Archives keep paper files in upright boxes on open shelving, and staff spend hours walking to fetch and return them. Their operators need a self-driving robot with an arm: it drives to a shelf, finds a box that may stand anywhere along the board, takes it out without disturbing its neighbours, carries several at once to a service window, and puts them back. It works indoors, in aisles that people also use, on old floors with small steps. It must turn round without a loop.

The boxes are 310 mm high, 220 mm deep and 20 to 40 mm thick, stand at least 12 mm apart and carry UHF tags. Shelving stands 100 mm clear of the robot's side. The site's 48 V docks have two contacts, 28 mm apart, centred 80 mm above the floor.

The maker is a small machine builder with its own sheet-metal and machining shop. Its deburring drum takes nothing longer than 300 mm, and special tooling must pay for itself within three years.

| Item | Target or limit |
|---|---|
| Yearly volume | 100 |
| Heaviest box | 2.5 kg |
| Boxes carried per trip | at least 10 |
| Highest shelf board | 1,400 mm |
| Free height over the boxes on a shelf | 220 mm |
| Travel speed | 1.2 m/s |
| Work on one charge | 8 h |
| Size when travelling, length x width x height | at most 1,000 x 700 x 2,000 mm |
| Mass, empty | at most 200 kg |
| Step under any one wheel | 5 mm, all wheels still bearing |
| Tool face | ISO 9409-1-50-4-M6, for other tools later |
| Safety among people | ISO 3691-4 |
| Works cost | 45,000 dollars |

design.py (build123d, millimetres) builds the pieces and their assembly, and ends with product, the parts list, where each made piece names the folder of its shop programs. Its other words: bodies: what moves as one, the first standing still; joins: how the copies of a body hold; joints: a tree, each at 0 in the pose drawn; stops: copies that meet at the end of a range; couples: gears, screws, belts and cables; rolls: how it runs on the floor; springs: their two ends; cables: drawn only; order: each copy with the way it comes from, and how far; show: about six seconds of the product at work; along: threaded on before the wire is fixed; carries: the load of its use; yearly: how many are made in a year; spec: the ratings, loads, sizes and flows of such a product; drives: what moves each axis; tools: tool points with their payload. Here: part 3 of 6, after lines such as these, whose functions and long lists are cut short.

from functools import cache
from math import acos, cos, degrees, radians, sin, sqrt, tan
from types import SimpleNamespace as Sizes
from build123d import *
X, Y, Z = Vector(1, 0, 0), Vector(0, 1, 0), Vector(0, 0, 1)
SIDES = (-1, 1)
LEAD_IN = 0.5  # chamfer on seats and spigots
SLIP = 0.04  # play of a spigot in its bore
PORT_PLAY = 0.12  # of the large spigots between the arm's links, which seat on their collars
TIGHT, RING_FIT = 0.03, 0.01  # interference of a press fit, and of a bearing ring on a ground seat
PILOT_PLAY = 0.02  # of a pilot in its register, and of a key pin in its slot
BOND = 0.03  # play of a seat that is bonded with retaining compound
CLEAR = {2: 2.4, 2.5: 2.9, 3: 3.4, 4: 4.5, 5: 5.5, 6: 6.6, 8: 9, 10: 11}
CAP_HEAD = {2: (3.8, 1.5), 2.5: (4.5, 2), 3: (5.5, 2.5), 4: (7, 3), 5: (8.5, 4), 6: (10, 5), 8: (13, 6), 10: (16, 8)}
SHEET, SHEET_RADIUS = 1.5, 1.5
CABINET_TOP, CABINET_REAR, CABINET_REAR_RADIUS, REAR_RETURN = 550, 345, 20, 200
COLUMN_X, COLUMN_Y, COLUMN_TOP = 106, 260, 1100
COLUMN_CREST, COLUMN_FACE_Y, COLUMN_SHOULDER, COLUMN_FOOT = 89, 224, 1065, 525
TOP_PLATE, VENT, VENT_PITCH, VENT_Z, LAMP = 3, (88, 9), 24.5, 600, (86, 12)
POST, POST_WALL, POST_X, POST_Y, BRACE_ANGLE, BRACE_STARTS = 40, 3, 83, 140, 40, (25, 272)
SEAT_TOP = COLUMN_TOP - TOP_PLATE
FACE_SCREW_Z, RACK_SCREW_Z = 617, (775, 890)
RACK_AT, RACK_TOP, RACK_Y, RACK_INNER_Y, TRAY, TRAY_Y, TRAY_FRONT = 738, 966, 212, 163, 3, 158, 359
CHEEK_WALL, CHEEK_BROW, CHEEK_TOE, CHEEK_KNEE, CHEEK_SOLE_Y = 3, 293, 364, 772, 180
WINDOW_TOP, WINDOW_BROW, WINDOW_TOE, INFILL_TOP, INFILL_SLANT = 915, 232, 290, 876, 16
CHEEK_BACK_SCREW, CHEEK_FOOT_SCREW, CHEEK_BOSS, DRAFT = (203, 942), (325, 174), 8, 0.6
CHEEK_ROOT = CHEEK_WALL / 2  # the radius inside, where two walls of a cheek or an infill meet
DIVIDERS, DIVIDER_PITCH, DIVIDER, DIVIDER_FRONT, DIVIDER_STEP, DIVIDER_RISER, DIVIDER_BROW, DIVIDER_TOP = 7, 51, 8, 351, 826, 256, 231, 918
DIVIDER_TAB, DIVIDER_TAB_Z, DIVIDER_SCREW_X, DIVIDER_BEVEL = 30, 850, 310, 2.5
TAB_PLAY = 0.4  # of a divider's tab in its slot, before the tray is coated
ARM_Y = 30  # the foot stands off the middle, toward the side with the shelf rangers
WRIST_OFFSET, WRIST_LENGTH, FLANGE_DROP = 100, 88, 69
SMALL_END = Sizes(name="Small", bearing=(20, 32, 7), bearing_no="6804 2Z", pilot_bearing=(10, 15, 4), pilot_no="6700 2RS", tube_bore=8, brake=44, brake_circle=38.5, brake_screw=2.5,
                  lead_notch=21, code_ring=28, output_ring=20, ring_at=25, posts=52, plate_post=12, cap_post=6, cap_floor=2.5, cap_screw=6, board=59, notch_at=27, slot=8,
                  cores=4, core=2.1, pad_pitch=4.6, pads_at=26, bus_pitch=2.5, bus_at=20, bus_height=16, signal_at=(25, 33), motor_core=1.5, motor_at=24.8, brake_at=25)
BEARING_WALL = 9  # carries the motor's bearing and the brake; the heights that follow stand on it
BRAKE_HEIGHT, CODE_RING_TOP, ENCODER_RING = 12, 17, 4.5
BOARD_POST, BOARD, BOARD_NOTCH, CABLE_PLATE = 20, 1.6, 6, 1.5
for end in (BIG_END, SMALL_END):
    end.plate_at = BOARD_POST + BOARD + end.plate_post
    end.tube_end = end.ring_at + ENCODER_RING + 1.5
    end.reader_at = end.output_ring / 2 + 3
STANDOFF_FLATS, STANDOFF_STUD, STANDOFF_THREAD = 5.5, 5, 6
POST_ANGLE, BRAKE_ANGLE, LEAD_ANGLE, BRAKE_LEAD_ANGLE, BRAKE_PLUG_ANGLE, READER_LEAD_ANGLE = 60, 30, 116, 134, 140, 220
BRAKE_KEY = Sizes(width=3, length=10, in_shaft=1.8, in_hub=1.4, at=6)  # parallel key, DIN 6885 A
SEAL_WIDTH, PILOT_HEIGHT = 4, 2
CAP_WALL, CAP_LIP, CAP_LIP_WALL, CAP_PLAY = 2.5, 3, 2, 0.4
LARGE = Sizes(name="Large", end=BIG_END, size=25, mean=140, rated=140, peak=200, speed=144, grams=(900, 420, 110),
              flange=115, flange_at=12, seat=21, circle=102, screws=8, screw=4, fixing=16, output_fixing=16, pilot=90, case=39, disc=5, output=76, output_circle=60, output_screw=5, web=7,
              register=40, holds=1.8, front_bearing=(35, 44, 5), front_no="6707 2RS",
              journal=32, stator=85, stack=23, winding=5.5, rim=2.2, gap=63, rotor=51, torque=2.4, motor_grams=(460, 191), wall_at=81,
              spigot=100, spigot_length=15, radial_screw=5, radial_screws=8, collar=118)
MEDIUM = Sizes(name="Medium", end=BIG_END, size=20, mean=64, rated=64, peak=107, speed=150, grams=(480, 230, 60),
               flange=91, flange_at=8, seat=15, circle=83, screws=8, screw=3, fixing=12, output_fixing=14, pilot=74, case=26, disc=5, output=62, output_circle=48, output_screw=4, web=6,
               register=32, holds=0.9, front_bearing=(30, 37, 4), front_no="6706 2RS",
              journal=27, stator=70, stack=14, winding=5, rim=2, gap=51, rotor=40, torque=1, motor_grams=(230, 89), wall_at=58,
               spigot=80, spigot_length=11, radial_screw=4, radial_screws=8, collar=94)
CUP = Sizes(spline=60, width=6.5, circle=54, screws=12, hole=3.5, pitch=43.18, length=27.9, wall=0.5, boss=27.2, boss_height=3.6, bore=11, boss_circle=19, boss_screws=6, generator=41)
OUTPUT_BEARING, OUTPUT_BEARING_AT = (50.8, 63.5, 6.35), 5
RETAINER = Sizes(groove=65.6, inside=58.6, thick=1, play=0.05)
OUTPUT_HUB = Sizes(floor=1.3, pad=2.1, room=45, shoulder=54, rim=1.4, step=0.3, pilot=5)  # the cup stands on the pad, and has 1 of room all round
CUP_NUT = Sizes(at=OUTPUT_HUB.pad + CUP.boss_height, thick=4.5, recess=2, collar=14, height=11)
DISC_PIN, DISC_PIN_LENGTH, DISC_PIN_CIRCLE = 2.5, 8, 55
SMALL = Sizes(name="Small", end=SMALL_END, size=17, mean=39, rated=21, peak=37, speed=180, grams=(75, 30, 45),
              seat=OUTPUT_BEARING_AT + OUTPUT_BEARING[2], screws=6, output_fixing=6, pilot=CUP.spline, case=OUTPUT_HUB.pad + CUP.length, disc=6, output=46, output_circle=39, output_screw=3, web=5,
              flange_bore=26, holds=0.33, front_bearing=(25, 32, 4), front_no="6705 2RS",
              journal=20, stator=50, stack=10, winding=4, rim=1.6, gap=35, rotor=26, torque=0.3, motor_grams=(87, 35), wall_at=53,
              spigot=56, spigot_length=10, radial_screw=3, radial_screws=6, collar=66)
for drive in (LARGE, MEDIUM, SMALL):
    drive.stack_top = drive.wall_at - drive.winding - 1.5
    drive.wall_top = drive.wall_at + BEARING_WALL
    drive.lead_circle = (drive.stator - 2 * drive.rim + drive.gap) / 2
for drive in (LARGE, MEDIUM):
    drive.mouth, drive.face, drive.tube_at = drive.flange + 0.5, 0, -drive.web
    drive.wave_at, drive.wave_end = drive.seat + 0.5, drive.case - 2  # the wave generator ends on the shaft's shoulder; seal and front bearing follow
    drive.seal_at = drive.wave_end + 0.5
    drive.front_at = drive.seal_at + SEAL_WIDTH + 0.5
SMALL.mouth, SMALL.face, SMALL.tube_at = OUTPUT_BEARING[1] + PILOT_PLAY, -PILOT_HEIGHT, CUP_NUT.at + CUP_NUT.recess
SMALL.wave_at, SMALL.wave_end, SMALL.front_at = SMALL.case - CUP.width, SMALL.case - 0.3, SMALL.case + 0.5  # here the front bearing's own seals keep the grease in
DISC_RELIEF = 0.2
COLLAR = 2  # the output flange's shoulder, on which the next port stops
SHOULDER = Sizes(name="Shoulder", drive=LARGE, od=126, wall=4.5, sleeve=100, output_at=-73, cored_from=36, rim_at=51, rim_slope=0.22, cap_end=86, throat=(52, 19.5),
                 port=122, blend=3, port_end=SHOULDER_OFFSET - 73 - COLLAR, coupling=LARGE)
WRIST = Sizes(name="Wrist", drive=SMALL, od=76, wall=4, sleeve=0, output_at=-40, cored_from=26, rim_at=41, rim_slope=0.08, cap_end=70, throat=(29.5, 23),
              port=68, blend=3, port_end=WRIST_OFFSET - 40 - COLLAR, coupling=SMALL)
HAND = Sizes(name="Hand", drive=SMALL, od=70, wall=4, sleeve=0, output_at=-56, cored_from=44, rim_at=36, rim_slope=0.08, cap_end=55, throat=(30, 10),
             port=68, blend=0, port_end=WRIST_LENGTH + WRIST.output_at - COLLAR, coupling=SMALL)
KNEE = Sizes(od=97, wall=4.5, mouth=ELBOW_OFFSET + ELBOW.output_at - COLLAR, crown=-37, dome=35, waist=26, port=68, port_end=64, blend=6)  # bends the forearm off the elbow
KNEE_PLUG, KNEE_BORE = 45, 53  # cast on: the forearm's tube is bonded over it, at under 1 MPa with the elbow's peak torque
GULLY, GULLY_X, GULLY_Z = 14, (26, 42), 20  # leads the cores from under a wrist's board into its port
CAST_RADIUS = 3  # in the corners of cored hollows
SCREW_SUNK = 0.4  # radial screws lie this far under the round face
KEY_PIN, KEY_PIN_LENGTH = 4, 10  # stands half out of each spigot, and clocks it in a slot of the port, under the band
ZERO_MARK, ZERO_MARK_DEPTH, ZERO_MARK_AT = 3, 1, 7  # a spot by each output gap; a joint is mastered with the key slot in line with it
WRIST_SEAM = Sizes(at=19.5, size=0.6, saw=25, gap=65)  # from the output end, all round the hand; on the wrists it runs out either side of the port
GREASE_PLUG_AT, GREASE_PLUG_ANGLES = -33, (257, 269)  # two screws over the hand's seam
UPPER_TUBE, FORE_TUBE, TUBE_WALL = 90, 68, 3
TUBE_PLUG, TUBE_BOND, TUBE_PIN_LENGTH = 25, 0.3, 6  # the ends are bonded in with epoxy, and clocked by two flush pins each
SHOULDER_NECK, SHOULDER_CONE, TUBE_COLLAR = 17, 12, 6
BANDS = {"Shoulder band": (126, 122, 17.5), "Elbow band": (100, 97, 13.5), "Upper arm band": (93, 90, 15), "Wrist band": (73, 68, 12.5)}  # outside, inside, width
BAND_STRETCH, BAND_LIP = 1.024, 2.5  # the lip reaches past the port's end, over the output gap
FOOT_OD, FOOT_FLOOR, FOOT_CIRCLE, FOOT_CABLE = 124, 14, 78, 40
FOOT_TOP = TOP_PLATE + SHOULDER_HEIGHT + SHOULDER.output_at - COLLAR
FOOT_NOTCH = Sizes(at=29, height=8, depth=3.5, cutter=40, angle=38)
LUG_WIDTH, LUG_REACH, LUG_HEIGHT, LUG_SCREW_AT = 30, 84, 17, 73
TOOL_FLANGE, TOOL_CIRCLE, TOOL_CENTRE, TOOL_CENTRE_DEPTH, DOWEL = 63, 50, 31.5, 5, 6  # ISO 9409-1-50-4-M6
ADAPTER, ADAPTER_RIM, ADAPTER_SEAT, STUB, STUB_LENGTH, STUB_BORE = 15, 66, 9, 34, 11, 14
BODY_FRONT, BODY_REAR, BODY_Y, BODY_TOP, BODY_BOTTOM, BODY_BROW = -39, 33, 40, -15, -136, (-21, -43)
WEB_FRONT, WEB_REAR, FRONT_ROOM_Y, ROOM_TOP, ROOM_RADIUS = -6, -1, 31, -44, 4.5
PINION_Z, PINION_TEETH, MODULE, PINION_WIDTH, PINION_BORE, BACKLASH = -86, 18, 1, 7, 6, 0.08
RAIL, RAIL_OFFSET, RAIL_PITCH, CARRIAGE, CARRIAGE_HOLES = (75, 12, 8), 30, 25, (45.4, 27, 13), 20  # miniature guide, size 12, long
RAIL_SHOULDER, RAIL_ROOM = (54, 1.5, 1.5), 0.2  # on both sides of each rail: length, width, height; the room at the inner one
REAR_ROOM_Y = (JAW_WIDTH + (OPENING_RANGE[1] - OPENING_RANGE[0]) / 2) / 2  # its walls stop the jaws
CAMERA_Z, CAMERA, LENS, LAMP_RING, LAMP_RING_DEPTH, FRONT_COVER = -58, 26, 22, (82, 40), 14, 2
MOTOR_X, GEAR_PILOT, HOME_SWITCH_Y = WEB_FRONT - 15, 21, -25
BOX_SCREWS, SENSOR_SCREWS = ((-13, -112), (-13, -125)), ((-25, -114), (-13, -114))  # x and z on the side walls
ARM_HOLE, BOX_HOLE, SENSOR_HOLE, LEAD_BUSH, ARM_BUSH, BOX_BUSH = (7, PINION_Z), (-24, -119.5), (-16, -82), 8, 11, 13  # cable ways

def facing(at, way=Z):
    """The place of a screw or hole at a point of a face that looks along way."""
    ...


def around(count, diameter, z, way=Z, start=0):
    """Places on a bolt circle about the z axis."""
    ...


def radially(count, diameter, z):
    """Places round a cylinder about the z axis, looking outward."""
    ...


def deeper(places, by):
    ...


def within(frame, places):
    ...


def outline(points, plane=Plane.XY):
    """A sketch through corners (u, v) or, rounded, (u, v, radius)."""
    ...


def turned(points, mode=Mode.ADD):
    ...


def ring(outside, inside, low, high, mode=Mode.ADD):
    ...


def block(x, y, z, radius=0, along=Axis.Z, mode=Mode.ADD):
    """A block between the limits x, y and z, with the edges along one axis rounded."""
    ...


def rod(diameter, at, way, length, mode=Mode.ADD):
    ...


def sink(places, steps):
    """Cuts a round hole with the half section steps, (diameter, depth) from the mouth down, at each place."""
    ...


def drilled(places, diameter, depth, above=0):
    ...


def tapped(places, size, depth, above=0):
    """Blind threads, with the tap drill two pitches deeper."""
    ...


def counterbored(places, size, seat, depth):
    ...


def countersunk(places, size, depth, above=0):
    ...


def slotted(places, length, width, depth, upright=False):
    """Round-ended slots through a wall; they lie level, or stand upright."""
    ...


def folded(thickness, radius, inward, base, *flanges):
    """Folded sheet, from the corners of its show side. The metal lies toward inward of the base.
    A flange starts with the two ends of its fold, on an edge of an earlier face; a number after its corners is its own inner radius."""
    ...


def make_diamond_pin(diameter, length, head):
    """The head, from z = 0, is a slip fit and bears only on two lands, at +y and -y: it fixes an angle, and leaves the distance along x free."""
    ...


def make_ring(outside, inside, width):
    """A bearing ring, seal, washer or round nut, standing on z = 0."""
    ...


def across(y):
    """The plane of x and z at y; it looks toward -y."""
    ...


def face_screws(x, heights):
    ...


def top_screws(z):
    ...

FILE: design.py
def make_column_end():
    """Drawn at -y. Its return flanges lie under the column's faces, with a tab for each screw."""
    x, y, low, under = COLUMN_X - SHEET, -COLUMN_Y, CABINET_TOP + 1, 6.5
    fold = y + (COLUMN_Y - COLUMN_FACE_Y) * (x - COLUMN_CREST) / (COLUMN_X - COLUMN_CREST)
    top, lip, tab = COLUMN_SHOULDER - 4, 15 - COLUMN_FACE_Y, 15 - POST_Y
    facet = [(0, COLUMN_FOOT), (0, COLUMN_TOP - under), (0.09, COLUMN_TOP - under), (0.92, top), (1, top), (1, low), (0.92, low), (0.09, COLUMN_FOOT)]  # square where it is bent
    tabs = [corner for z in (FACE_SCREW_Z, *RACK_SCREW_Z) for corner in ((lip, z - 25), (tab, z - 15), (tab, z + 15), (lip, z + 25))]
    with BuildPart() as end:
        add(folded(SHEET, SHEET_RADIUS, Y, [(-COLUMN_CREST, y, COLUMN_FOOT), (COLUMN_CREST, y, COLUMN_FOOT), (COLUMN_CREST, y, COLUMN_TOP - under), (-COLUMN_CREST, y, COLUMN_TOP - under)],
                   *[[(s * (COLUMN_CREST + t * (x - COLUMN_CREST)), y + t * (fold - y), z) for t, z in facet] for s in SIDES],
                   *[[(s * x, v, z) for v, z in [(fold, top), (fold, low), (lip, low), *tabs, (lip, top)]] for s in SIDES]))
        block((3.5 - COLUMN_CREST, COLUMN_CREST - 3.5), (y, y + SHEET), (COLUMN_TOP - under, COLUMN_TOP))
        block((-LAMP[0] / 2, LAMP[0] / 2), (y, y + SHEET), (COLUMN_TOP - LAMP[1], COLUMN_TOP + 10), 4, Axis.Y, Mode.SUBTRACT)
        slotted([facing((k * VENT_PITCH, y, VENT_Z), -Y) for k in (-1, 0, 1)], *VENT, SHEET, upright=True)
        for s in SIDES:
            drilled([facing((s * x, -POST_Y, FACE_SCREW_Z), s * X)], CLEAR[4], SHEET)
            drilled([facing((s * x, -POST_Y, z), s * X) for z in RACK_SCREW_Z], CLEAR[6], SHEET)
    return end.part


def make_column_top():
    with BuildPart() as top:
        block((2 - COLUMN_CREST, COLUMN_CREST - 2), (SHEET + 0.2 - COLUMN_Y, COLUMN_Y - SHEET - 0.2), (SEAT_TOP, COLUMN_TOP), 3)
        drilled([Pos(0, ARM_Y, COLUMN_TOP)], FOOT_OD + 1, TOP_PLATE)
        block((-LUG_WIDTH / 2 - 0.5, LUG_WIDTH / 2 + 0.5), (ARM_Y - LUG_REACH - 0.5, ARM_Y), (SEAT_TOP, COLUMN_TOP), 3, mode=Mode.SUBTRACT)
        countersunk(top_screws(COLUMN_TOP), 3, TOP_PLATE)
    return top.part


DIVIDER_YS = [(k - (DIVIDERS - 1) / 2) * DIVIDER_PITCH for k in range(DIVIDERS)]
TRAY_TOP, TRAY_BACK = RACK_AT + TRAY, -COLUMN_X - TRAY


def divider_screw(y, z):
    return facing((-DIVIDER_SCREW_X, y, z), -Z)


def cheek_screws(side, by=0):
    """From behind and from below, on the tray's outside or, by its thickness further in, on the cheek."""
    return [facing((-COLUMN_X - by, side * CHEEK_BACK_SCREW[0], CHEEK_BACK_SCREW[1]), X), facing((-CHEEK_FOOT_SCREW[0], side * CHEEK_FOOT_SCREW[1], RACK_AT + by), -Z)]


def make_tray():
    """Drawn at the front."""
    ear, top = RACK_Y - CHEEK_WALL - 1, RACK_TOP - CHEEK_WALL - 2
    back = [(TRAY_Y, RACK_AT), (TRAY_Y, WINDOW_TOP + 12), (ear, WINDOW_TOP + 12), (ear, top)]
    floor = [(COLUMN_X, TRAY_Y), (WINDOW_TOE + 12, TRAY_Y), (WINDOW_TOE + 12, CHEEK_SOLE_Y), (TRAY_FRONT, CHEEK_SOLE_Y)]
    with BuildPart() as tray:
        add(folded(TRAY, TRAY + 1, -X, [(-COLUMN_X, y, z) for y, z in back] + [(-COLUMN_X, -y, z) for y, z in back[::-1]],
                   [(-COLUMN_X, -TRAY_Y, RACK_AT)] + [(-x, y, RACK_AT) for x, y in floor] + [(-x, -y, RACK_AT) for x, y in floor[:0:-1]]))
        drilled(face_screws(TRAY_BACK, RACK_SCREW_Z), CLEAR[6], TRAY)
        countersunk([divider_screw(y, RACK_AT) for y in DIVIDER_YS] + cheek_screws(1) + cheek_screws(-1), 3, TRAY)
        half, heights = (DIVIDER + TAB_PLAY) / 2, [DIVIDER_TAB_Z + s * (DIVIDER_TAB + TAB_PLAY) / 2 for s in SIDES]
        for y in DIVIDER_YS[1:-1]:
            block((TRAY_BACK, -COLUMN_X), (y - half, y + half), heights, mode=Mode.SUBTRACT)
        for s in SIDES:  # the outer slots are open
            block((TRAY_BACK, -COLUMN_X), (s * (DIVIDER_YS[-1] - half), s * TRAY_Y), heights, mode=Mode.SUBTRACT)
    return tray.part


def divider_outline():
    """A tab at the back, and the stepped edge that the boxes meet."""
    back, low, high = TRAY_BACK - 0.1, DIVIDER_TAB_Z - DIVIDER_TAB / 2, DIVIDER_TAB_Z + DIVIDER_TAB / 2
    tab = [(back, low - 20), (back - 4, low - 12, 4), (back - 4, low, 3.2), (back + TRAY - 0.4, low), (back + TRAY - 0.4, high), (back - 4, high, 3.2), (back - 4, high + 12, 4), (back, high + 20)]
    entry = [(-DIVIDER_BROW, DIVIDER_TOP, 4), (-DIVIDER_RISER, DIVIDER_STEP, 5), (-DIVIDER_FRONT, DIVIDER_STEP, 4), (-DIVIDER_FRONT, TRAY_TOP)]
    return outline([(back - 6, TRAY_TOP), (back, TRAY_TOP + 6), *tab, (back, DIVIDER_TOP), *entry], Plane.XZ)


def make_divider():
    with BuildPart() as divider:
        extrude(divider_outline(), DIVIDER / 2, both=True)
        entry = [e for e in divider.edges().filter_by(Plane.XZ) if e.center().X < TRAY_BACK - 20 and e.center().Z > TRAY_TOP + 1]
        chamfer(entry, DIVIDER_BEVEL)
        tapped([divider_screw(0, TRAY_TOP)], 3, 12)
    return divider.part


def cheek_body(wall=0):
    """The +y cheek of the front rack as a solid, or the room inside it."""
    rear, low = -COLUMN_X - 0.2 + wall, TRAY_TOP + wall
    with BuildPart() as body:
        extrude(outline([(rear, low), (rear, RACK_TOP - wall), (wall - CHEEK_BROW, RACK_TOP - wall, 35 - wall), (1.4 * wall - CHEEK_TOE, low, 9 - wall)], across(RACK_INNER_Y)),
                RACK_Y - RACK_INNER_Y, Y, taper=DRAFT)
        extrude(outline([(CHEEK_SOLE_Y - 10 - 1.4 * wall, TRAY_TOP - 10), (RACK_Y - wall, CHEEK_KNEE + 0.4 * wall + 1, 25 - wall), (RACK_Y - wall, RACK_TOP + 1), (0, RACK_TOP + 1), (0, TRAY_TOP - 10)], Plane.YZ),
                -2 * CHEEK_TOE, mode=Mode.INTERSECT)
        if wall:
            skin = body.faces().filter_by(lambda f: abs(f.normal_at().X) < 0.001 and f.normal_at().Y > 0.5)
            fillet([e for f in skin for e in f.edges() if sum(e in other.edges() for other in skin) == 1 and e.center().X < rear - 1], CHEEK_ROOT)
    return body.part


def window_body(wall=0, past=0):
    """The recess behind the cheek's window: it narrows toward the dividers. With wall, the outside of the infill that lines it. It runs on by past at its three open sides."""
    inner, toe = TRAY_Y + 0.2 + CHEEK_WALL, Vector(-WINDOW_TOE, RACK_Y - CHEEK_WALL, TRAY_TOP)
    brow = Vector(-WINDOW_BROW, toe.Y, WINDOW_TOP)
    with BuildPart() as body:
        block((-CHEEK_TOE - past, -COLUMN_X - 0.2 + past), (inner - wall, toe.Y + past), (RACK_AT - past, RACK_TOP + past))
        for normal in (Vector(0, INFILL_TOP - WINDOW_TOP, toe.Y - inner), Vector(INFILL_SLANT, inner - toe.Y, 0).cross(brow - toe)):
            split(bisect_by=Plane(brow, z_dir=normal).offset(wall), keep=Keep.BOTTOM)
        corner = body.vertices().group_by(Axis.Y)[0].group_by(Axis.Z)[-1].sort_by(Axis.X)[0]
        fillet(body.edges().filter_by(lambda e: e.distance_to(corner) < 0.001), CHEEK_ROOT + wall)
    return body.part


def make_cheek(side):
    (back, high), (x, foot), half = CHEEK_BACK_SCREW, CHEEK_FOOT_SCREW, CHEEK_BOSS / 2
    with BuildPart() as cheek:
        add(cheek_body())
        add(cheek_body(CHEEK_WALL), mode=Mode.SUBTRACT)
        extrude(outline([(0, RACK_AT), (0, WINDOW_TOP), (-WINDOW_BROW, WINDOW_TOP, 22), (-WINDOW_TOE - 1, RACK_AT)], across(RACK_Y)), RACK_Y - TRAY_Y, -Y, taper=-DRAFT, mode=Mode.SUBTRACT)
        with BuildPart():  # end wall, and the bosses for the inserts
            for (x0, x1), (z0, z1), end in (((TRAY_BACK - CHEEK_WALL, TRAY_BACK), (WINDOW_TOP + 6, RACK_TOP), RACK_INNER_Y),
                                            ((TRAY_BACK - CHEEK_BOSS - 1, TRAY_BACK), (high - half, high + half), back - half),
                                            ((-x - half, half - x), (TRAY_TOP, TRAY_TOP + CHEEK_BOSS + 1), foot - half)):
                extrude(outline([(x0, z0), (x1, z0), (x1, z1), (x0, z1)], across(RACK_Y - CHEEK_WALL + 1)), RACK_Y - CHEEK_WALL + 1 - end, -Y, taper=DRAFT)
            add(cheek_body(), mode=Mode.INTERSECT)
        drilled(cheek_screws(1, TRAY), 4, 7)
        if side < 0:
            mirror(about=Plane.XZ, mode=Mode.REPLACE)
    return cheek.part


def make_infill(side):
    with BuildPart() as infill:
        add(window_body(CHEEK_WALL))
        add(window_body(past=1), mode=Mode.SUBTRACT)
        for way in (X, -Z):  # draft on the rear and the lower edge
            split(bisect_by=Plane((-COLUMN_X - 0.2, TRAY_Y, RACK_AT), z_dir=way + Y * tan(radians(DRAFT))), keep=Keep.BOTTOM)
        extrude(outline([(CHEEK_SOLE_Y - 10 - 1.4 * CHEEK_WALL, TRAY_TOP - 10), (RACK_Y - CHEEK_WALL, CHEEK_KNEE + 0.4 * CHEEK_WALL + 1, 25 - CHEEK_WALL), (RACK_Y - CHEEK_WALL, RACK_TOP), (0, RACK_TOP), (0, TRAY_TOP - 10)], Plane.YZ),
                -2 * CHEEK_TOE, mode=Mode.INTERSECT)
        if side < 0:
            mirror(about=Plane.XZ, mode=Mode.REPLACE)
    return infill.part


# ======================================================================================================================
# Arm
# ======================================================================================================================


def port_frame(housing):
    """Stands on the end of the port and looks out of it."""
    return Location(Plane((housing.port_end, 0, 0), x_dir=Y, z_dir=X))


def rim_plane(housing):
    return Plane((0, 0, housing.rim_at), x_dir=(1, 0, housing.rim_slope), z_dir=(-housing.rim_slope, 0, 1))


def coupling_screws(coupling, diameter):
    """Round a port that ends on z = 0, or round the spigot in it."""
    return radially(coupling.radial_screws, diameter, -coupling.spigot_length / 2)


def port_screws(coupling, diameter):
    return deeper(coupling_screws(coupling, diameter), SCREW_SUNK)


def coupling_screw_length(coupling, diameter):
    return {5: 20, 4: 16 if diameter > UPPER_TUBE else 14, 3: 12}[coupling.radial_screw]


def key_place(coupling):
    """On the round of a spigot whose collar lies on z = 0."""
    return facing((coupling.spigot / 2, 0, -coupling.spigot_length / 2), X)


def key_slot_depth(coupling):
    return (coupling.spigot_length + KEY_PIN + 1) / 2


def key_slot(frame, coupling, diameter):
    with Locations(frame * Pos((coupling.spigot + diameter) / 4, 0, 0)):
        Box((diameter - coupling.spigot) / 2 + 2, KEY_PIN + PILOT_PLAY, 2 * key_slot_depth(coupling), mode=Mode.SUBTRACT)


def zero_mark(diameter, z):
    return [facing((-diameter / 2, 0, z), -X)]


def cap_seat(housing):
    """Diameter and floor of the bore that centres the cap's lip."""
    return housing.od - 2 * housing.wall + 3.2, round(housing.rim_at - housing.od / 2 * housing.rim_slope - CAP_LIP - 1)


def port_seat(frame, coupling, diameter):
    """The bore that takes a spigot, the slot for its key pin, and the countersunk holes round it."""
    key_slot(frame, coupling, diameter)
    sink([frame], [(coupling.spigot + 2 * LEAD_IN, 0), (coupling.spigot, LEAD_IN), (coupling.spigot, coupling.spigot_length + 1)])
    countersunk(within(frame, port_screws(coupling, diameter)), coupling.radial_screw, (diameter - coupling.spigot) / 2 + 1, SCREW_SUNK)


def reducer_screws(drive, z):
    return around(drive.screws, drive.circle, z, -Z, 180 / drive.screws)


def output_screws(drive, z):
    return around(drive.screws, drive.output_circle, z, -Z, 15)


def output_dowel(drive, z):
    """Between two of the output's screws."""
    return around(1, drive.output_circle, z, -Z, 195 - 180 / drive.screws)


def output_dowel_length(drive):
    return drive.web + drive.face + drive.output_screw


def make_output_dowel(drive):
    """The pilot centres the flange, so the dowel's head, in the reducer, is a diamond."""
    return make_diamond_pin(drive.output_screw, output_dowel_length(drive), drive.output_screw)


def spline_screws(z):
    return around(CUP.screws, CUP.circle, z, -Z, 180 / CUP.screws)


def cup_screws(z):
    return around(CUP.boss_screws, CUP.boss_circle, z, -Z, 15)


def disc_pins(z, way):
    return around(3, DISC_PIN_CIRCLE, z, way, POST_ANGLE)


def grease_plugs():
    return [Rot(0, 0, angle) * facing((HAND.od / 2, 0, GREASE_PLUG_AT), X) for angle in GREASE_PLUG_ANGLES]


def brake_screws(end, z):
    return around(3, end.brake_circle, z, Z, BRAKE_ANGLE)


def post_places(end, z):
    return around(3, end.posts, z, Z, POST_ANGLE)


def reader_screws(end, z):
    return around(2, end.output_ring + 5, z, Z, 90)


def housing_room(housing, stock=0):
    """What the core leaves hollow behind the motor and in the port, with stock on the bearing wall."""
    drive, base, inside = housing.drive, housing.output_at, housing.od - 2 * housing.wall
    wall_top, floor, top = base + drive.wall_top + stock, base + housing.cored_from, housing.cap_end + 30
    with BuildPart() as room:
        rod(housing.coupling.spigot - 5, (0, 0, 0), X, housing.port_end + 30)
        ring(housing.sleeve or housing.od - 2 * housing.wall - 2, 0, base, wall_top, Mode.SUBTRACT)
        block((-housing.od, housing.od / 2), (-housing.od, housing.od), (base - 20, floor), mode=Mode.SUBTRACT)
        if housing is WRIST:
            rod(GULLY, (GULLY_X[0], 0, GULLY_Z), X, GULLY_X[1] - GULLY_X[0])
        if housing.sleeve:  # a deep groove parts the stator's sleeve from the skin
            foot = [(housing.sleeve / 2, wall_top), (housing.sleeve / 2, floor, CAST_RADIUS), (inside / 2, floor, CAST_RADIUS)]
        else:
            foot = [(inside / 2, wall_top, CAST_RADIUS) if stock else (inside / 2, wall_top)]
        revolve(outline([(0, wall_top), *foot, (inside / 2, top), (0, top)], Plane.XZ), Axis.Z)
    return room.part


def housing_bores(drive):
    """Diameter and end of each step that is bored from the output end."""
    return [(drive.mouth, drive.seat), (drive.pilot, drive.case + drive.disc), (drive.stator + 0.05, drive.stack_top),
            (drive.stator - 2 * drive.rim + 1.6, drive.wall_at), (drive.end.bearing[1] + BOND, drive.wall_at + drive.end.bearing[2]), (drive.end.bearing[1] - 3, drive.wall_top)]


def bore_lead_ins(drive):
    """On those of the steps that are fits."""
    return ({0: 0.3} if drive is SMALL else {}) | {1: LEAD_IN, 2: 0.3, 4: LEAD_IN}


RETAINER_GROOVE = (OUTPUT_BEARING_AT - RETAINER.thick - RETAINER.play, OUTPUT_BEARING_AT)


def housing_body(housing):
    """Barrel and port with the blend between them, before their ends are cut."""
    with BuildPart() as body:
        add(Solid.make_cylinder(housing.od / 2, housing.cap_end - housing.output_at + 10, Plane((0, 0, housing.output_at - 10), x_dir=-X, z_dir=Z)))
        add(Solid.make_cylinder(housing.port / 2, housing.port_end + 10, Plane((0, 0, 0), x_dir=Z, z_dir=X)))
        if housing.blend:
            fillet(body.edges().filter_by(GeomType.BSPLINE), housing.blend)
    return body.part


def seam_path(housing):
    """The radius on which the saw's middle runs."""
    return housing.od / 2 - WRIST_SEAM.size + WRIST_SEAM.saw / 2


def make_housing(housing):
    drive, base = housing.drive, housing.output_at
    with BuildPart() as part:
        add(housing_body(housing))
        for end in (Plane(facing((0, 0, base + 1), -Z)), Plane(port_frame(housing)), rim_plane(housing)):
            split(bisect_by=end, keep=Keep.BOTTOM)
        add(housing_room(housing), mode=Mode.SUBTRACT)
        steps, start, lead_ins = [], 1, bore_lead_ins(drive)
        for k, (diameter, end) in enumerate(housing_bores(drive)):  # reducer, stator and bearing sit in line
            steps += [(diameter + 2 * lead_ins[k], start), (diameter, start + lead_ins[k])] if k in lead_ins else [(diameter, start)]
            steps, start = steps + [(diameter, end)], end
        sink([facing((0, 0, base), -Z)], steps)
        if drive is SMALL:
            ring(RETAINER.groove, 0, *[base + z for z in RETAINER_GROOVE], Mode.SUBTRACT)
            drilled(disc_pins(base + drive.case + drive.disc, -Z), DISC_PIN + 0.1, DISC_PIN_LENGTH / 2 + 1)
        else:
            tapped(reducer_screws(drive, base + drive.seat), drive.screw, 2 * drive.screw + 2)
        tapped(brake_screws(drive.end, base + drive.wall_top), drive.end.brake_screw, 5.5)
        tapped(post_places(drive.end, base + drive.wall_top), 3, STANDOFF_STUD + 1)
        drilled(around(1, drive.lead_circle, base + drive.wall_top, Z, LEAD_ANGLE), 4.5, BEARING_WALL)
        port_seat(port_frame(housing), housing.coupling, housing.port)
        ring(cap_seat(housing)[0], 0, cap_seat(housing)[1], housing.cap_end, Mode.SUBTRACT)
        drilled(zero_mark(housing.od, base + ZERO_MARK_AT), ZERO_MARK, ZERO_MARK_DEPTH)
        if housing is WRIST:
            with BuildSketch(Plane.XY.offset(base + WRIST_SEAM.at)):
                SlotArc(Edge.make_circle(seam_path(housing), start_angle=WRIST_SEAM.gap, end_angle=360 - WRIST_SEAM.gap), WRIST_SEAM.saw)
            extrude(amount=WRIST_SEAM.size, mode=Mode.SUBTRACT)
        if housing is HAND:
            ring(housing.od + 1, housing.od - 2 * WRIST_SEAM.size, base + WRIST_SEAM.at, base + WRIST_SEAM.at + WRIST_SEAM.size, Mode.SUBTRACT)
            drilled(grease_plugs(), 3, (housing.od - drive.pilot) / 2 + 1)
    return part.part


KNEE_END = KNEE.port_end + KNEE_PLUG
KNEE_BAND_SEAT, KNEE_BAND_AT = KNEE.od + 0.2, KNEE.mouth + BAND_LIP - BANDS["Elbow band"][2]  # the blend is cut back for the band


def knee_body(wall=0, past=0):
    """The forearm's root, outside or, with wall, inside: a barrel that closes in a flat dome, and its neck."""
    radius = KNEE.od / 2 - wall
    with BuildPart() as body:
        revolve(outline([(0, KNEE.crown + wall), (KNEE.dome - wall, KNEE.crown + wall, KNEE.dome - wall), (radius, KNEE.waist, 40 - wall), (radius, KNEE.mouth + past), (0, KNEE.mouth + past)], Plane.XZ), Axis.Z)
        if wall:  # the mouth is thick, for its screws
            thick = KNEE.mouth - MEDIUM.spigot_length - 3
            turned([(MEDIUM.spigot - 5, thick), (KNEE.od, thick - 20), (KNEE.od, KNEE.mouth + past), (MEDIUM.spigot - 5, KNEE.mouth + past)], Mode.SUBTRACT)
            rod(KNEE_BORE, (0, 0, 0), X, KNEE_END + past)
        else:
            rod(KNEE.port, (0, 0, 0), X, KNEE.port_end + past)
            fillet(body.edges().filter_by(GeomType.BSPLINE), KNEE.blend)
    return body.part


def knee_pins():
    return within(port_frame(KNEE), tube_pins(tube_plug(FORE_TUBE), TUBE_PLUG / 2))


def make_knee():
    with BuildPart() as knee:
        add(knee_body())
        rod(tube_plug(FORE_TUBE), (KNEE.port_end, 0, 0), X, KNEE_PLUG)
        chamfer(knee.edges().group_by(Axis.X)[-1], LEAD_IN)
        add(knee_body(KNEE.wall, 1), mode=Mode.SUBTRACT)
        ring(KNEE.od + 3 * KNEE.blend, KNEE_BAND_SEAT, KNEE_BAND_AT, KNEE.mouth, Mode.SUBTRACT)
        port_seat(Pos(0, 0, KNEE.mouth), MEDIUM, KNEE.od)
        drilled(knee_pins(), KEY_PIN - 0.02, (tube_plug(FORE_TUBE) - KNEE_BORE) / 2 + 1)
    return knee.part


def cap_boss(housing):
    """Height of the standoffs' ends, on which the cap's bosses stand."""
    return housing.output_at + housing.drive.wall_top + housing.drive.end.plate_at + CABLE_PLATE + housing.drive.end.cap_post


def make_cap(housing):
    od, top, low = housing.od, housing.cap_end, housing.rim_at - housing.od * housing.rim_slope
    with BuildPart() as cap:
        revolve(outline([(0, low), (od / 2 - 1, low), (od / 2 - 2.5, top, 4), (0, top)], Plane.XZ), Axis.Z)
        with BuildPart() as bead:
            ring(od, 0, low, top)
            split(bisect_by=rim_plane(housing).offset(4), keep=Keep.BOTTOM)
        split(bisect_by=rim_plane(housing), keep=Keep.TOP)
        revolve(outline([(0, low), (od / 2 - 1 - CAP_WALL, low), (od / 2 - 2.5 - CAP_WALL, top - CAP_WALL, 1.5), (0, top - CAP_WALL)], Plane.XZ), Axis.Z, mode=Mode.SUBTRACT)
        with BuildPart():  # the cap sits on the housing's rim, and this lip takes side knocks
            lip = cap_seat(housing)[0] - CAP_PLAY
            ring(lip, lip - 2 * CAP_LIP_WALL, low - CAP_LIP, top)
            split(bisect_by=rim_plane(housing).offset(-CAP_LIP), keep=Keep.TOP)
            with BuildPart():
                ring(od - 2, lip - 2 * CAP_LIP_WALL, low, top)
                split(bisect_by=rim_plane(housing), keep=Keep.TOP)
            split(bisect_by=rim_plane(housing).offset(CAP_LIP), keep=Keep.BOTTOM)
        for place in post_places(housing.drive.end, cap_boss(housing)):
            rod(9, place.position, Z, top - 1 - cap_boss(housing))
        counterbored(post_places(housing.drive.end, top), 3, top - cap_boss(housing) - housing.drive.end.cap_floor, top)
    return cap.part


def band_bore(name):
    return round(BANDS[name][1] / BAND_STRETCH)


def make_band(name):
    return make_ring(BANDS[name][0], band_bore(name), BANDS[name][2])


def make_reducer_case(drive):
    """Crossed roller bearing's outer ring and flexspline."""
    with BuildPart() as case:
        neck = drive.circle - CAP_HEAD[drive.screw][0] - 1
        turned([(drive.output + 0.1, 1), (neck, 1), (neck, drive.flange_at), (drive.flange, drive.flange_at), (drive.flange, drive.seat), (drive.pilot - 0.02, drive.seat),
                (drive.pilot - 0.02, drive.case, LEAD_IN), (wave_diameter(drive) + 0.1, drive.case), (wave_diameter(drive) + 0.1, drive.seat + 0.1), (drive.output + 0.1, drive.seat + 0.1)])
        drilled(reducer_screws(drive, drive.flange_at), CLEAR[drive.screw], drive.seat - drive.flange_at)
    return case.part


def wave_diameter(drive):
    return CUP.generator if drive is SMALL else round(2.4 * drive.size)


def make_reducer_output(drive):
    """Crossed roller bearing's inner ring and circular spline."""
    with BuildPart() as output:
        bore = drive.end.pilot_bearing[0] + 1
        turned([(drive.register, 0, 0.3), (drive.output, 0, LEAD_IN), (drive.output, drive.seat), (bore, drive.seat), (bore, PILOT_HEIGHT + 0.5), (drive.register, PILOT_HEIGHT + 0.5)])
        drilled(output_dowel(drive, 0), drive.output_screw + PILOT_PLAY, drive.output_screw + 1)
        drilled(output_screws(drive, 0), drive.output_screw, 2.5 * drive.output_screw)
    return output.part

def make_wave_generator(drive):
    with BuildPart() as generator:
        ring(wave_diameter(drive), drive.journal - TIGHT, drive.wave_at, drive.wave_end)
    return generator.part


def make_adapter_disc(drive):
    """Bonded and so sealed in the reducer's pilot bore, on its step. One bore takes the lip seal and the motor shaft's floating front bearing."""
    _, bore, width = drive.front_bearing
    low, high, end, hub, rim = drive.case + DISC_RELIEF, drive.case + drive.disc, drive.front_at + width, bore + 4, drive.pilot - BOND
    with BuildPart() as disc:
        turned([(bore, drive.seal_at, 0.3), (hub, drive.seal_at), (hub, low), (rim, low), (rim, high, 0.3), (hub, high), (hub, end), (bore, end, 0.3)])
    return disc.part


def make_circular_spline():
    with BuildPart() as spline:
        turned([(CUP.pitch + 0.1, SMALL.wave_at), (CUP.spline - PILOT_PLAY, SMALL.wave_at, LEAD_IN), (CUP.spline - PILOT_PLAY, SMALL.case, LEAD_IN), (CUP.pitch + 0.1, SMALL.case)])
        drilled(spline_screws(SMALL.wave_at), CUP.hole, CUP.width)
    return spline.part


def make_flexspline():
    floor, inside, teeth = OUTPUT_HUB.pad + CUP.wall / 2, CUP.generator + 0.3, CUP.pitch - 0.3
    with BuildPart() as cup:
        turned([(CUP.bore, OUTPUT_HUB.pad), (CUP.boss, OUTPUT_HUB.pad), (CUP.boss, floor), (inside + 2 * CUP.wall, floor, 1.8), (inside + 2 * CUP.wall, SMALL.wave_at - CUP.wall), (teeth, SMALL.wave_at),
                (teeth, SMALL.case), (inside, SMALL.case), (inside, floor + CUP.wall, 1.5), (CUP.boss, floor + CUP.wall), (CUP.boss, CUP_NUT.at), (CUP.bore, CUP_NUT.at)])
        drilled(cup_screws(OUTPUT_HUB.pad), CUP.hole, CUP.boss_height)
    return cup.part


def tube_seat(drive):
    """The bore in which a cable tube is bonded."""
    return drive.end.pilot_bearing[0] - RING_FIT + BOND


def make_cup_nut():
    """Lies in the cup, takes the screws that clamp its boss to the output hub, and carries the cable tube."""
    low, top, seat = CUP_NUT.at, CUP_NUT.at + CUP_NUT.height, tube_seat(SMALL)
    with BuildPart() as nut:
        turned([(CUP.bore, low, 0.2), (CUP.boss, low, LEAD_IN), (CUP.boss, low + CUP_NUT.thick), (CUP_NUT.collar, low + CUP_NUT.thick), (CUP_NUT.collar, top, 0.3), (seat, top, 0.3),
                (seat, SMALL.tube_at), (CUP.bore, SMALL.tube_at)])
        drilled(cup_screws(low), 3, CUP_NUT.thick)
    return nut.part


HUB_SEAT = (OUTPUT_BEARING[0] - PILOT_PLAY, OUTPUT_HUB.step, SMALL.seat)


def hub_blank():
    hub, (seat, low, high), bore = OUTPUT_HUB, HUB_SEAT, SMALL_END.tube_bore
    with BuildPart() as part:
        turned([(bore, SMALL.face, 1), (SMALL.output, SMALL.face, 0.3), (SMALL.output, low), (seat, low, 0.3), (seat, high), (hub.shoulder, high), (hub.shoulder, high + hub.rim, 0.3),
                (hub.room, high + hub.rim, LEAD_IN), (hub.room, hub.pad + hub.pilot), (bore, hub.pad + hub.pilot, 0.3)])
    return part.part


def make_output_hub():
    """Its nose centres the flange, its pilot the cup; the output bearing is bonded on its rim, against a shoulder."""
    hub, pilot, top = OUTPUT_HUB, CUP.bore - PILOT_PLAY, OUTPUT_HUB.pad + OUTPUT_HUB.pilot
    with BuildPart() as part:
        add(hub_blank())
        turned([(hub.room, top), (hub.room, hub.floor), (CUP.boss, hub.floor), (CUP.boss, hub.pad), (pilot, hub.pad), (pilot, top - LEAD_IN), (pilot - 2 * LEAD_IN, top)], Mode.SUBTRACT)
        drilled(cup_screws(SMALL.face), CLEAR[3], hub.pad - SMALL.face)
        drilled(output_screws(SMALL, SMALL.face), SMALL.output_screw, hub.floor - SMALL.face)
        drilled(output_dowel(SMALL, SMALL.face), SMALL.output_screw + PILOT_PLAY, hub.floor - SMALL.face)
    return part.part


def make_bearing_spacer():
    """Between the flange and the output bearing's inner ring."""
    return make_ring(OUTPUT_HUB.shoulder, round(OUTPUT_BEARING[0]), OUTPUT_BEARING_AT)


WINDING_ROOM = (SMALL.front_bearing[1] + 4, SMALL.stator - 2, SMALL.front_at + 2)  # a groove in the spline carrier: inside, outside, floor


def carrier_blank():
    (_, bore, width), room, rim, top = SMALL.front_bearing, WINDING_ROOM[1], SMALL.pilot - BOND, SMALL.case + SMALL.disc
    with BuildPart() as carrier:
        turned([(bore, SMALL.front_at, 0.3), (OUTPUT_HUB.room, SMALL.front_at), (OUTPUT_HUB.room, SMALL.case), (rim, SMALL.case), (rim, top, 0.3), (room, top),
                (room, SMALL.front_at + width), (bore, SMALL.front_at + width, 0.3)])
    return carrier.part


def make_spline_carrier():
    """Bonded and pinned on the step before the stator. The circular spline is screwed to it, and the motor shaft's front bearing floats in it."""
    (inside, outside, floor), top = WINDING_ROOM, SMALL.case + SMALL.disc
    with BuildPart() as carrier:
        add(carrier_blank())
        ring(outside, inside, floor, top, Mode.SUBTRACT)
        drilled(spline_screws(SMALL.case), 3, SMALL.disc)
        drilled(disc_pins(top, Z), DISC_PIN - 0.02, SMALL.disc)
    return carrier.part


def make_stator(drive):
    low, outer, inner = drive.stack_top - drive.stack, drive.stator - 2 * drive.rim, drive.gap + 2.6
    with BuildPart() as stator:
        turned([(drive.gap, low), (inner, low), (inner, low - drive.winding, 1), (outer, low - drive.winding, 1), (outer, low), (drive.stator, low), (drive.stator, drive.stack_top),
                (outer, drive.stack_top), (outer, drive.stack_top + drive.winding, 1), (inner, drive.stack_top + drive.winding, 1), (inner, drive.stack_top), (drive.gap, drive.stack_top)])
        with Locations((0, 0, low + drive.stack / 2)), PolarLocations(drive.gap / 2, 18):  # slot mouths
            Box(2, 1.2, drive.stack, mode=Mode.SUBTRACT)
    return stator.part


def make_rotor(drive):
    with BuildPart() as rotor:
        ring(drive.gap - 1.2, drive.rotor, drive.stack_top - drive.stack - 2, drive.stack_top + 2)
    return rotor.part


def motor_shaft_seats(drive):
    """Diameter, start and end of the seats of wave generator, seal with front bearing, rotor, rear bearing, brake hub and code ring."""
    bore, _, width = drive.end.bearing
    rotor_at = drive.stack_top - drive.stack - 2
    return [(drive.journal, drive.wave_at + 0.5, drive.wave_end), (drive.front_bearing[0] + RING_FIT, drive.wave_end, drive.front_at + drive.front_bearing[2]),
            (drive.rotor - BOND, rotor_at, drive.stack_top + 2), (bore + RING_FIT, drive.wall_at, drive.wall_at + width),
            (bore - 1 - BOND, drive.wall_at + width, drive.wall_top + BRAKE_HEIGHT + 0.5), (bore - 2, drive.wall_top + BRAKE_HEIGHT + 0.5, drive.wall_top + CODE_RING_TOP)]


def brake_key_place(drive):
    """On the floor of its keyway, looking outward."""
    return Location(Plane(((drive.end.bearing[0] - 1) / 2 - BRAKE_KEY.in_shaft, 0, drive.wall_top + BRAKE_KEY.at), x_dir=Z, z_dir=X))


def make_brake_key():
    with BuildPart() as key:
        with BuildSketch():
            SlotOverall(BRAKE_KEY.length, BRAKE_KEY.width)
        extrude(amount=BRAKE_KEY.width)
    return key.part


def make_motor_shaft(drive):
    (wave, front, wave_end), (seal, _, shoulder_at), (rotor, rotor_at, rotor_end), (bearing, bearing_at, bearing_end), (hub, _, hub_end), (code, _, end) = motor_shaft_seats(drive)
    tube, seat, width = drive.end.pilot_bearing
    shoulder, collar = drive.front_bearing[0] + 3, drive.rotor + 2
    relief = [(shoulder, shoulder_at + 0.5), (collar, shoulder_at + 0.5)] if collar > shoulder else []  # clear of the bearing's outer ring
    with BuildPart() as shaft:
        turned([(tube + 2, front), (wave, front, LEAD_IN), (wave, wave_end), (seal, wave_end, 0.3), (seal, shoulder_at), (shoulder, shoulder_at), *relief,
                (collar, rotor_at), (rotor, rotor_at), (rotor, rotor_end, LEAD_IN),
                (drive.end.bearing[0] + 3, rotor_end), (drive.end.bearing[0] + 3, bearing_at), (bearing, bearing_at), (bearing, bearing_end, 0.3), (hub, bearing_end), (hub, hub_end, 0.3),
                (code, hub_end), (code, end, 0.3), (seat + PILOT_PLAY, end, 0.3), (seat + PILOT_PLAY, end - width), (tube + 4, end - width), (tube + 4, end - width - 1), (tube + 2, end - width - 1)])
        with BuildSketch(Plane(brake_key_place(drive))):
            SlotOverall(BRAKE_KEY.length, BRAKE_KEY.width)
        extrude(amount=BRAKE_KEY.width, mode=Mode.SUBTRACT)
    return shaft.part


def make_brake(end):
    """It lifts off over the code ring."""
    with BuildPart() as brake:
        turned([(end.code_ring + 0.6, 0), (end.brake, 0), (end.brake, 3), (end.brake - 1, 3), (end.brake - 1, 4.5), (end.brake, 4.5), (end.brake, BRAKE_HEIGHT), (end.code_ring + 0.6, BRAKE_HEIGHT)])
        drilled(brake_screws(end, BRAKE_HEIGHT), CLEAR[end.brake_screw], BRAKE_HEIGHT)
        drilled(around(1, 2 * end.lead_notch + 2, BRAKE_HEIGHT, Z, LEAD_ANGLE), 9, BRAKE_HEIGHT)
    return brake.part


def make_brake_hub(end):
    """Slid on by hand over its key, and bonded: no press force passes the bearings. It also holds the inner ring against the shaft's shoulder."""
    bore, nose, wall_top = end.bearing[0] - 1, end.bearing[0] + 4, BEARING_WALL - end.bearing[2]
    with BuildPart() as hub:
        ring(nose, bore, 0, wall_top + 1)
        ring(end.code_ring + 0.5, bore, wall_top + 1, wall_top + BRAKE_HEIGHT - 0.5)
        block((0, bore / 2 + BRAKE_KEY.in_hub), [s * (BRAKE_KEY.width + PILOT_PLAY) / 2 for s in SIDES], (0, wall_top + BRAKE_HEIGHT), mode=Mode.SUBTRACT)
    return hub.part


def make_shaft_seal(drive):
    return make_ring(drive.front_bearing[1], drive.front_bearing[0], SEAL_WIDTH)


def make_code_ring(end):
    return make_ring(end.code_ring, end.bearing[0] - 2 + SLIP, ENCODER_RING)


def ring_screw(end, diameter):
    return [facing((0, -diameter / 2, end.ring_at + ENCODER_RING / 2), -Y)]


def ring_wall(end):
    return (end.output_ring - end.pilot_bearing[0]) / 2


def make_output_ring(end):
    """The lip of its hub rests on the cable tube's end, which sets the reading gap. A set screw holds it, so that board and brake can be changed."""
    bore, hub, top = end.pilot_bearing[0] + RING_FIT, end.pilot_bearing[0] + 1.6, end.ring_at + ENCODER_RING
    with BuildPart() as part:
        turned([(bore, end.ring_at), (end.output_ring, end.ring_at), (end.output_ring, top), (hub, top), (hub, end.tube_end + 1), (end.tube_bore, end.tube_end + 1, LEAD_IN),
                (end.tube_bore, end.tube_end), (bore, end.tube_end)])
        drilled(ring_screw(end, end.output_ring), 3, ring_wall(end) + 1)
    return part.part


def make_code_reader(end):
    with BuildPart() as reader:
        block((-end.code_ring / 2, -end.code_ring / 2 + 5), (-4, 4), (CODE_RING_TOP + 0.5, BOARD_POST))
    return reader.part


def make_output_reader(end):
    with BuildPart() as reader:
        ring(end.output_ring + 10, end.pilot_bearing[0] + 2, end.ring_at + ENCODER_RING + 0.5, end.plate_at)
        drilled(reader_screws(end, end.plate_at), 2, 3.6)
        block((0, end.board), (-end.slot / 2, end.slot / 2), (0, end.plate_at), mode=Mode.SUBTRACT)
    return reader.part


def make_joint_board(end):
    """The leads of motor and brake lie in the notch as it is lowered, and then go into sockets on its top."""
    with BuildPart() as board:
        with BuildSketch():
            Circle(end.board / 2)
            Circle(end.pilot_bearing[0] / 2 + 1.5, mode=Mode.SUBTRACT)
            with PolarLocations(end.notch_at + BOARD_NOTCH / 2, 1, LEAD_ANGLE):
                SlotCenterToCenter(BOARD_NOTCH, BOARD_NOTCH, mode=Mode.SUBTRACT)
        extrude(amount=BOARD)
        drilled(post_places(end, BOARD), 3.2, BOARD)
    return board.part


def make_cable_plate(end):
    """Three-armed plate that carries the absolute encoder and the cable's tie."""
    with BuildPart() as plate:
        with BuildSketch():
            Circle(end.output_ring / 2 + 6)
            with PolarLocations(end.posts / 4, 3, POST_ANGLE):
                SlotCenterToCenter(end.posts / 2, 8)
            Circle(end.pilot_bearing[0] / 2 + 1.5, mode=Mode.SUBTRACT)
            Rectangle(end.board, end.slot, align=(Align.MIN, Align.CENTER), mode=Mode.SUBTRACT)
        extrude(amount=CABLE_PLATE)
        drilled(post_places(end, CABLE_PLATE), CLEAR[3], CABLE_PLATE)
        drilled(reader_screws(end, CABLE_PLATE), CLEAR[2], CABLE_PLATE)
    return plate.part


def make_cable_tube(drive):
    """The hollow output shaft: it guards the cable and turns the absolute encoder's ring. The pilot bearing's inner ring slides on it."""
    outside, bore, end = drive.end.pilot_bearing[0] - RING_FIT, drive.end.tube_bore, drive.wall_top + drive.end.tube_end
    with BuildPart() as tube:
        turned([(bore, drive.tube_at, 0.3), (outside, drive.tube_at, 0.3), (outside, end, 0.3), (bore, end, 0.3)])
    return tube.part


def spigot_threads(coupling, frame, bore):
    drilled(within(frame, coupling_screws(coupling, coupling.spigot)), coupling.radial_screw, (coupling.spigot - bore) / 2 + 1)
    drilled([frame * key_place(coupling)], KEY_PIN - 0.02, (coupling.spigot - bore) / 2 + 3)


def spigot_bore(coupling):
    return coupling.spigot - {5: 20, 4: 16, 3: 10}[coupling.radial_screw]


def output_pilot(drive):
    """The corners that centre a flange, from its bore on: a pilot for the reducer's register, or a recess for the nose of the wrists' hub."""
    if drive is SMALL:
        return [(drive.flange_bore, drive.face), (drive.output + PILOT_PLAY, drive.face), (drive.output + PILOT_PLAY, 0, 0.3)]
    return [(tube_seat(drive), PILOT_HEIGHT, 0.3), (drive.register - PILOT_PLAY, PILOT_HEIGHT, 0.3), (drive.register - PILOT_PLAY, 0)]


def make_output_flange(drive):
    end, spigot, bore, pilot = -COLLAR - drive.spigot_length, drive.spigot - PORT_PLAY, spigot_bore(drive), output_pilot(drive)
    with BuildPart() as flange:
        turned([*pilot, (drive.collar, 0), (drive.collar, -COLLAR), (spigot, -COLLAR), (spigot, end, LEAD_IN), (bore, end), (bore, -drive.web), (pilot[0][0], -drive.web)])
        drilled(output_screws(drive, -drive.web), CLEAR[drive.output_screw], drive.web)
        drilled(output_dowel(drive, -drive.web), drive.output_screw - 0.02, drive.web)
        spigot_threads(drive, Pos(0, 0, -COLLAR), bore)
    return flange.part


TOOL_FLANGE_THICK = FLANGE_DROP + HAND.output_at
TOOL_CLOCK = Rot(0, 0, -15)  # the tool's holes lie between the reducer's screws


def tool_screws(z):
    return around(4, TOOL_CIRCLE, z, -Z, 45)


def tool_dowel(z, way):
    return around(1, TOOL_CIRCLE, z, way, 0)


def make_tool_flange():
    face, pilot = -TOOL_FLANGE_THICK, output_pilot(SMALL)
    with BuildPart() as flange:
        turned([*pilot, (SMALL.collar, 0), (SMALL.collar, -COLLAR), (TOOL_FLANGE, -COLLAR), (TOOL_FLANGE, face, LEAD_IN), (TOOL_CENTRE, face, LEAD_IN), (TOOL_CENTRE, face + TOOL_CENTRE_DEPTH), (pilot[0][0], face + TOOL_CENTRE_DEPTH)])
        counterbored(output_screws(SMALL, face), SMALL.output_screw, TOOL_FLANGE_THICK - SMALL.web, TOOL_FLANGE_THICK)
        drilled(within(TOOL_CLOCK, tool_screws(face)), 6, TOOL_FLANGE_THICK)
        drilled(within(TOOL_CLOCK, tool_dowel(face, -Z)), DOWEL, TOOL_FLANGE_THICK)
        drilled(output_dowel(SMALL, face), SMALL.output_screw - 0.02, TOOL_FLANGE_THICK)
        drilled(within(TOOL_CLOCK, zero_mark(TOOL_FLANGE, face / 2)), ZERO_MARK, ZERO_MARK_DEPTH)
    return flange.part


def tube_pins(diameter, z):
    return [facing((s * diameter / 2, 0, z), s * X) for s in SIDES]


def tube_collar(neck):
    return SHOULDER_NECK + SHOULDER_CONE if neck else TUBE_COLLAR


def tube_plug(tube):
    return tube - 2 * TUBE_WALL - TUBE_BOND


def make_tube_end(coupling, tube, neck=None):
    """Bonded and pinned into a link tube: a spigot below z = 0, a collar or a neck and cone, and a plug for the tube."""
    spigot, bore, plug, top = coupling.spigot - PORT_PLAY, spigot_bore(coupling), tube_plug(tube), tube_collar(neck)
    collar = [(neck, 0), (neck, SHOULDER_NECK), (tube, top)] if neck else [(tube, 0), (tube, top)]
    inside = [(plug - 6, top + TUBE_PLUG), (plug - 6, 2), (bore, 2)] if plug - 6 > bore else [(plug - 6, top + TUBE_PLUG), (plug - 6, top - 4), (bore, top - 4)]
    with BuildPart() as end:
        turned([(bore, -coupling.spigot_length), (spigot, -coupling.spigot_length, LEAD_IN), (spigot, 0), *collar, (plug, top), (plug, top + TUBE_PLUG, LEAD_IN), *inside])
        spigot_threads(coupling, Pos(), bore)
        drilled(tube_pins(plug, top + TUBE_PLUG / 2), KEY_PIN - 0.02, 4)
    return end.part


def link_pins(diameter, length):
    return tube_pins(diameter, TUBE_PLUG / 2) + tube_pins(diameter, length - TUBE_PLUG / 2)


def make_link_tube(diameter, length):
    with BuildPart() as tube:
        ring(diameter, diameter - 2 * TUBE_WALL, 0, length)
        drilled(link_pins(diameter, length), KEY_PIN, TUBE_WALL + 1)
    return tube.part


def foot_bolts(z):
    return around(4, FOOT_CIRCLE, z, Z, 45)


def foot_dowels(z):
    return around(2, FOOT_CIRCLE, z, Z, 0)


def foot_notches():
    """The middle of the cutter's underside."""
    return [Rot(0, 0, FOOT_NOTCH.angle + 120 * k) * Pos((FOOT_OD + FOOT_NOTCH.cutter) / 2 - FOOT_NOTCH.depth, 0, FOOT_NOTCH.at - FOOT_NOTCH.height / 2) for k in range(3)]


def make_arm_foot():
    band_at = FOOT_TOP + BAND_LIP - BANDS["Shoulder band"][2]
    with BuildPart() as foot:
        turned([(FOOT_CABLE, 0), (FOOT_OD, 0, LEAD_IN), (FOOT_OD, band_at), (SHOULDER.port, band_at), (SHOULDER.port, FOOT_TOP), (LARGE.spigot, FOOT_TOP, LEAD_IN),
                (LARGE.spigot, FOOT_FLOOR), (FOOT_CABLE, FOOT_FLOOR, 1)])
        countersunk(within(Pos(0, 0, FOOT_TOP), port_screws(LARGE, SHOULDER.port)), LARGE.radial_screw, (SHOULDER.port - LARGE.spigot) / 2 + 1, SCREW_SUNK)
        key_slot(Pos(0, 0, FOOT_TOP), LARGE, SHOULDER.port)
        drilled(foot_bolts(FOOT_FLOOR), CLEAR[8], FOOT_FLOOR)
        drilled(foot_dowels(FOOT_FLOOR), DOWEL, FOOT_FLOOR)
        for place in foot_notches():
            rod(FOOT_NOTCH.cutter, place.position, Z, FOOT_NOTCH.height, Mode.SUBTRACT)
    return foot.part


def make_foot_lug():
    """Stands against the foot, as the mark for the waist's zero."""
    with BuildPart() as lug:
        block((-LUG_WIDTH / 2, LUG_WIDTH / 2), (-LUG_REACH, -FOOT_OD / 2 - 0.2), (0, LUG_HEIGHT), 3)
        counterbored([Pos(0, -LUG_SCREW_AT, LUG_HEIGHT)], 6, 7, LUG_HEIGHT)
    return lug.part


# ======================================================================================================================
# Gripper
# ======================================================================================================================

RACK_FRONT, JAW_AT = WEB_REAR + 0.5, WEB_REAR + CARRIAGE[2]
PITCH_RADIUS = MODULE * PINION_TEETH / 2
PINION_AT = Pos(0, 0, PINION_Z)  # rails, racks and jaws are drawn about the pinion's axis, for the -y blade
OTHER_JAW = PINION_AT * Rot(180, 0, 0)


def stub_screws(diameter):
    return [Rot(0, 0, 90 * k) * facing((diameter / 2, 0, -ADAPTER + STUB_LENGTH / 2), X) for k in range(4)]


def make_tool_adapter():
    with BuildPart() as adapter:
        top = STUB_LENGTH + 0.5 - ADAPTER
        turned([(STUB, -ADAPTER, LEAD_IN), (ADAPTER_RIM, -ADAPTER, LEAD_IN), (ADAPTER_RIM, 0, LEAD_IN), (TOOL_CENTRE - SLIP, 0), (TOOL_CENTRE - SLIP, TOOL_CENTRE_DEPTH - 1, LEAD_IN),
                (STUB_BORE, TOOL_CENTRE_DEPTH - 1), (STUB_BORE, top), (STUB, top)])
        counterbored(tool_screws(-ADAPTER), 6, ADAPTER_SEAT, ADAPTER)
        drilled(tool_dowel(0, Z), DOWEL - 0.02, ADAPTER)
        countersunk(stub_screws(ADAPTER_RIM - 2 * SCREW_SUNK), 4, (ADAPTER_RIM - STUB) / 2 + 1, SCREW_SUNK)
    return adapter.part


def rail_screws(x, holes=SIDES):
    """The rail's middle hole stays empty: the carriage never uncovers it."""
    return [facing((x, k * RAIL_PITCH, RAIL_OFFSET), X) for k in holes]


def gear_screws(x):
    return [facing((x, s * 13.5, PINION_Z), X) for s in SIDES]


def front_cover_screws(x):
    return [facing((x, s * (BODY_Y + FRONT_ROOM_Y) / 2, z), -X) for s in SIDES for z in (-112, -127)]


def camera_screws(x):
    return [facing((x, s * 10.5, CAMERA_Z - 10), X) for s in SIDES]


def side_wall_screws(y, spots):
    return [facing((x, y, z), Y if y > 0 else -Y) for x, z in spots]


def home_switch_screw(x):
    return [facing((x, HOME_SWITCH_Y, PINION_Z), X)]


def rail_shoulders():
    """Lower and upper edge of the four ribs between which the rails lie, from the bottom up. Each rail is set against its outer rib."""
    return [sorted(PINION_Z + s * RAIL_OFFSET + t * (RAIL[1] / 2 + RAIL_ROOM * (t != s) + v) for v in (0, RAIL_SHOULDER[1])) for s in SIDES for t in SIDES]


def make_gripper_body():
    brow_x, brow_z = BODY_BROW
    with BuildPart() as body:
        extrude(outline([(BODY_FRONT, BODY_BOTTOM), (BODY_REAR, BODY_BOTTOM), (BODY_REAR, BODY_TOP), (brow_x, BODY_TOP), (BODY_FRONT, brow_z)], Plane.XZ), BODY_Y, both=True)
        turned([(0, BODY_TOP), (STUB - SLIP, BODY_TOP), (STUB - SLIP, BODY_TOP + STUB_LENGTH, LEAD_IN), (0, BODY_TOP + STUB_LENGTH)])
        block((BODY_FRONT, WEB_FRONT), (-FRONT_ROOM_Y, FRONT_ROOM_Y), (BODY_BOTTOM + 4, ROOM_TOP), ROOM_RADIUS, Axis.X, Mode.SUBTRACT)  # camera and gear head
        block((BODY_FRONT, WEB_FRONT), (0, BODY_Y), (PINION_Z - 14.5, PINION_Z + 14.5), mode=Mode.SUBTRACT)  # the motor passes into its box
        block((WEB_REAR, BODY_REAR), (-REAR_ROOM_Y, REAR_ROOM_Y), (BODY_BOTTOM + 2, BODY_TOP - 8), ROOM_RADIUS, Axis.X, Mode.SUBTRACT)  # rails and racks
        for edges in rail_shoulders():
            block((WEB_REAR, WEB_REAR + RAIL_SHOULDER[2]), (-RAIL_SHOULDER[0] / 2, RAIL_SHOULDER[0] / 2), edges)
        drilled([Pos(0, 0, BODY_TOP + STUB_LENGTH)], STUB_BORE, STUB_LENGTH + 16)  # cable ways
        drilled([facing((WEB_REAR, HOME_SWITCH_Y + 1.5, PINION_Z + 4.5), X)], 3, WEB_REAR - WEB_FRONT)
        drilled(side_wall_screws(BODY_Y, [ARM_HOLE]), ARM_BUSH, BODY_Y - REAR_ROOM_Y)
        drilled([facing((WEB_REAR, 0, PINION_Z), X)], GEAR_PILOT, WEB_REAR - WEB_FRONT)
        drilled(side_wall_screws(BODY_Y, [BOX_HOLE]), BOX_BUSH, BODY_Y - FRONT_ROOM_Y)
        drilled(side_wall_screws(-BODY_Y, [SENSOR_HOLE]), 10, BODY_Y - FRONT_ROOM_Y)
        drilled(stub_screws(STUB), 4, (STUB - STUB_BORE) / 2 + 1)
        drilled(within(PINION_AT, rail_screws(WEB_REAR)) + within(OTHER_JAW, rail_screws(WEB_REAR)), 3, WEB_REAR - WEB_FRONT)
        drilled(home_switch_screw(WEB_REAR), 2, WEB_REAR - WEB_FRONT)
        drilled(gear_screws(WEB_REAR), CLEAR[3], WEB_REAR - WEB_FRONT)
        countersunk(camera_screws(WEB_REAR), 3, WEB_REAR - WEB_FRONT)
        tapped(front_cover_screws(BODY_FRONT), 3, 7)
        drilled(side_wall_screws(BODY_Y, BOX_SCREWS) + side_wall_screws(-BODY_Y, SENSOR_SCREWS), 3, BODY_Y - FRONT_ROOM_Y)
    return body.part


def rail_body(play=0):
    length, width, height = RAIL
    with BuildPart() as body:
        block((WEB_REAR, WEB_REAR + height + play), (-length / 2, length / 2), (RAIL_OFFSET - width / 2 - play, RAIL_OFFSET + width / 2 + play))
        for s in SIDES:  # ball tracks
            block((WEB_REAR + 4.2 + play, WEB_REAR + 6 - play), (-length, length), (RAIL_OFFSET + s * (width / 2 - 1 + play), RAIL_OFFSET + s * width), mode=Mode.SUBTRACT)
    return body.part
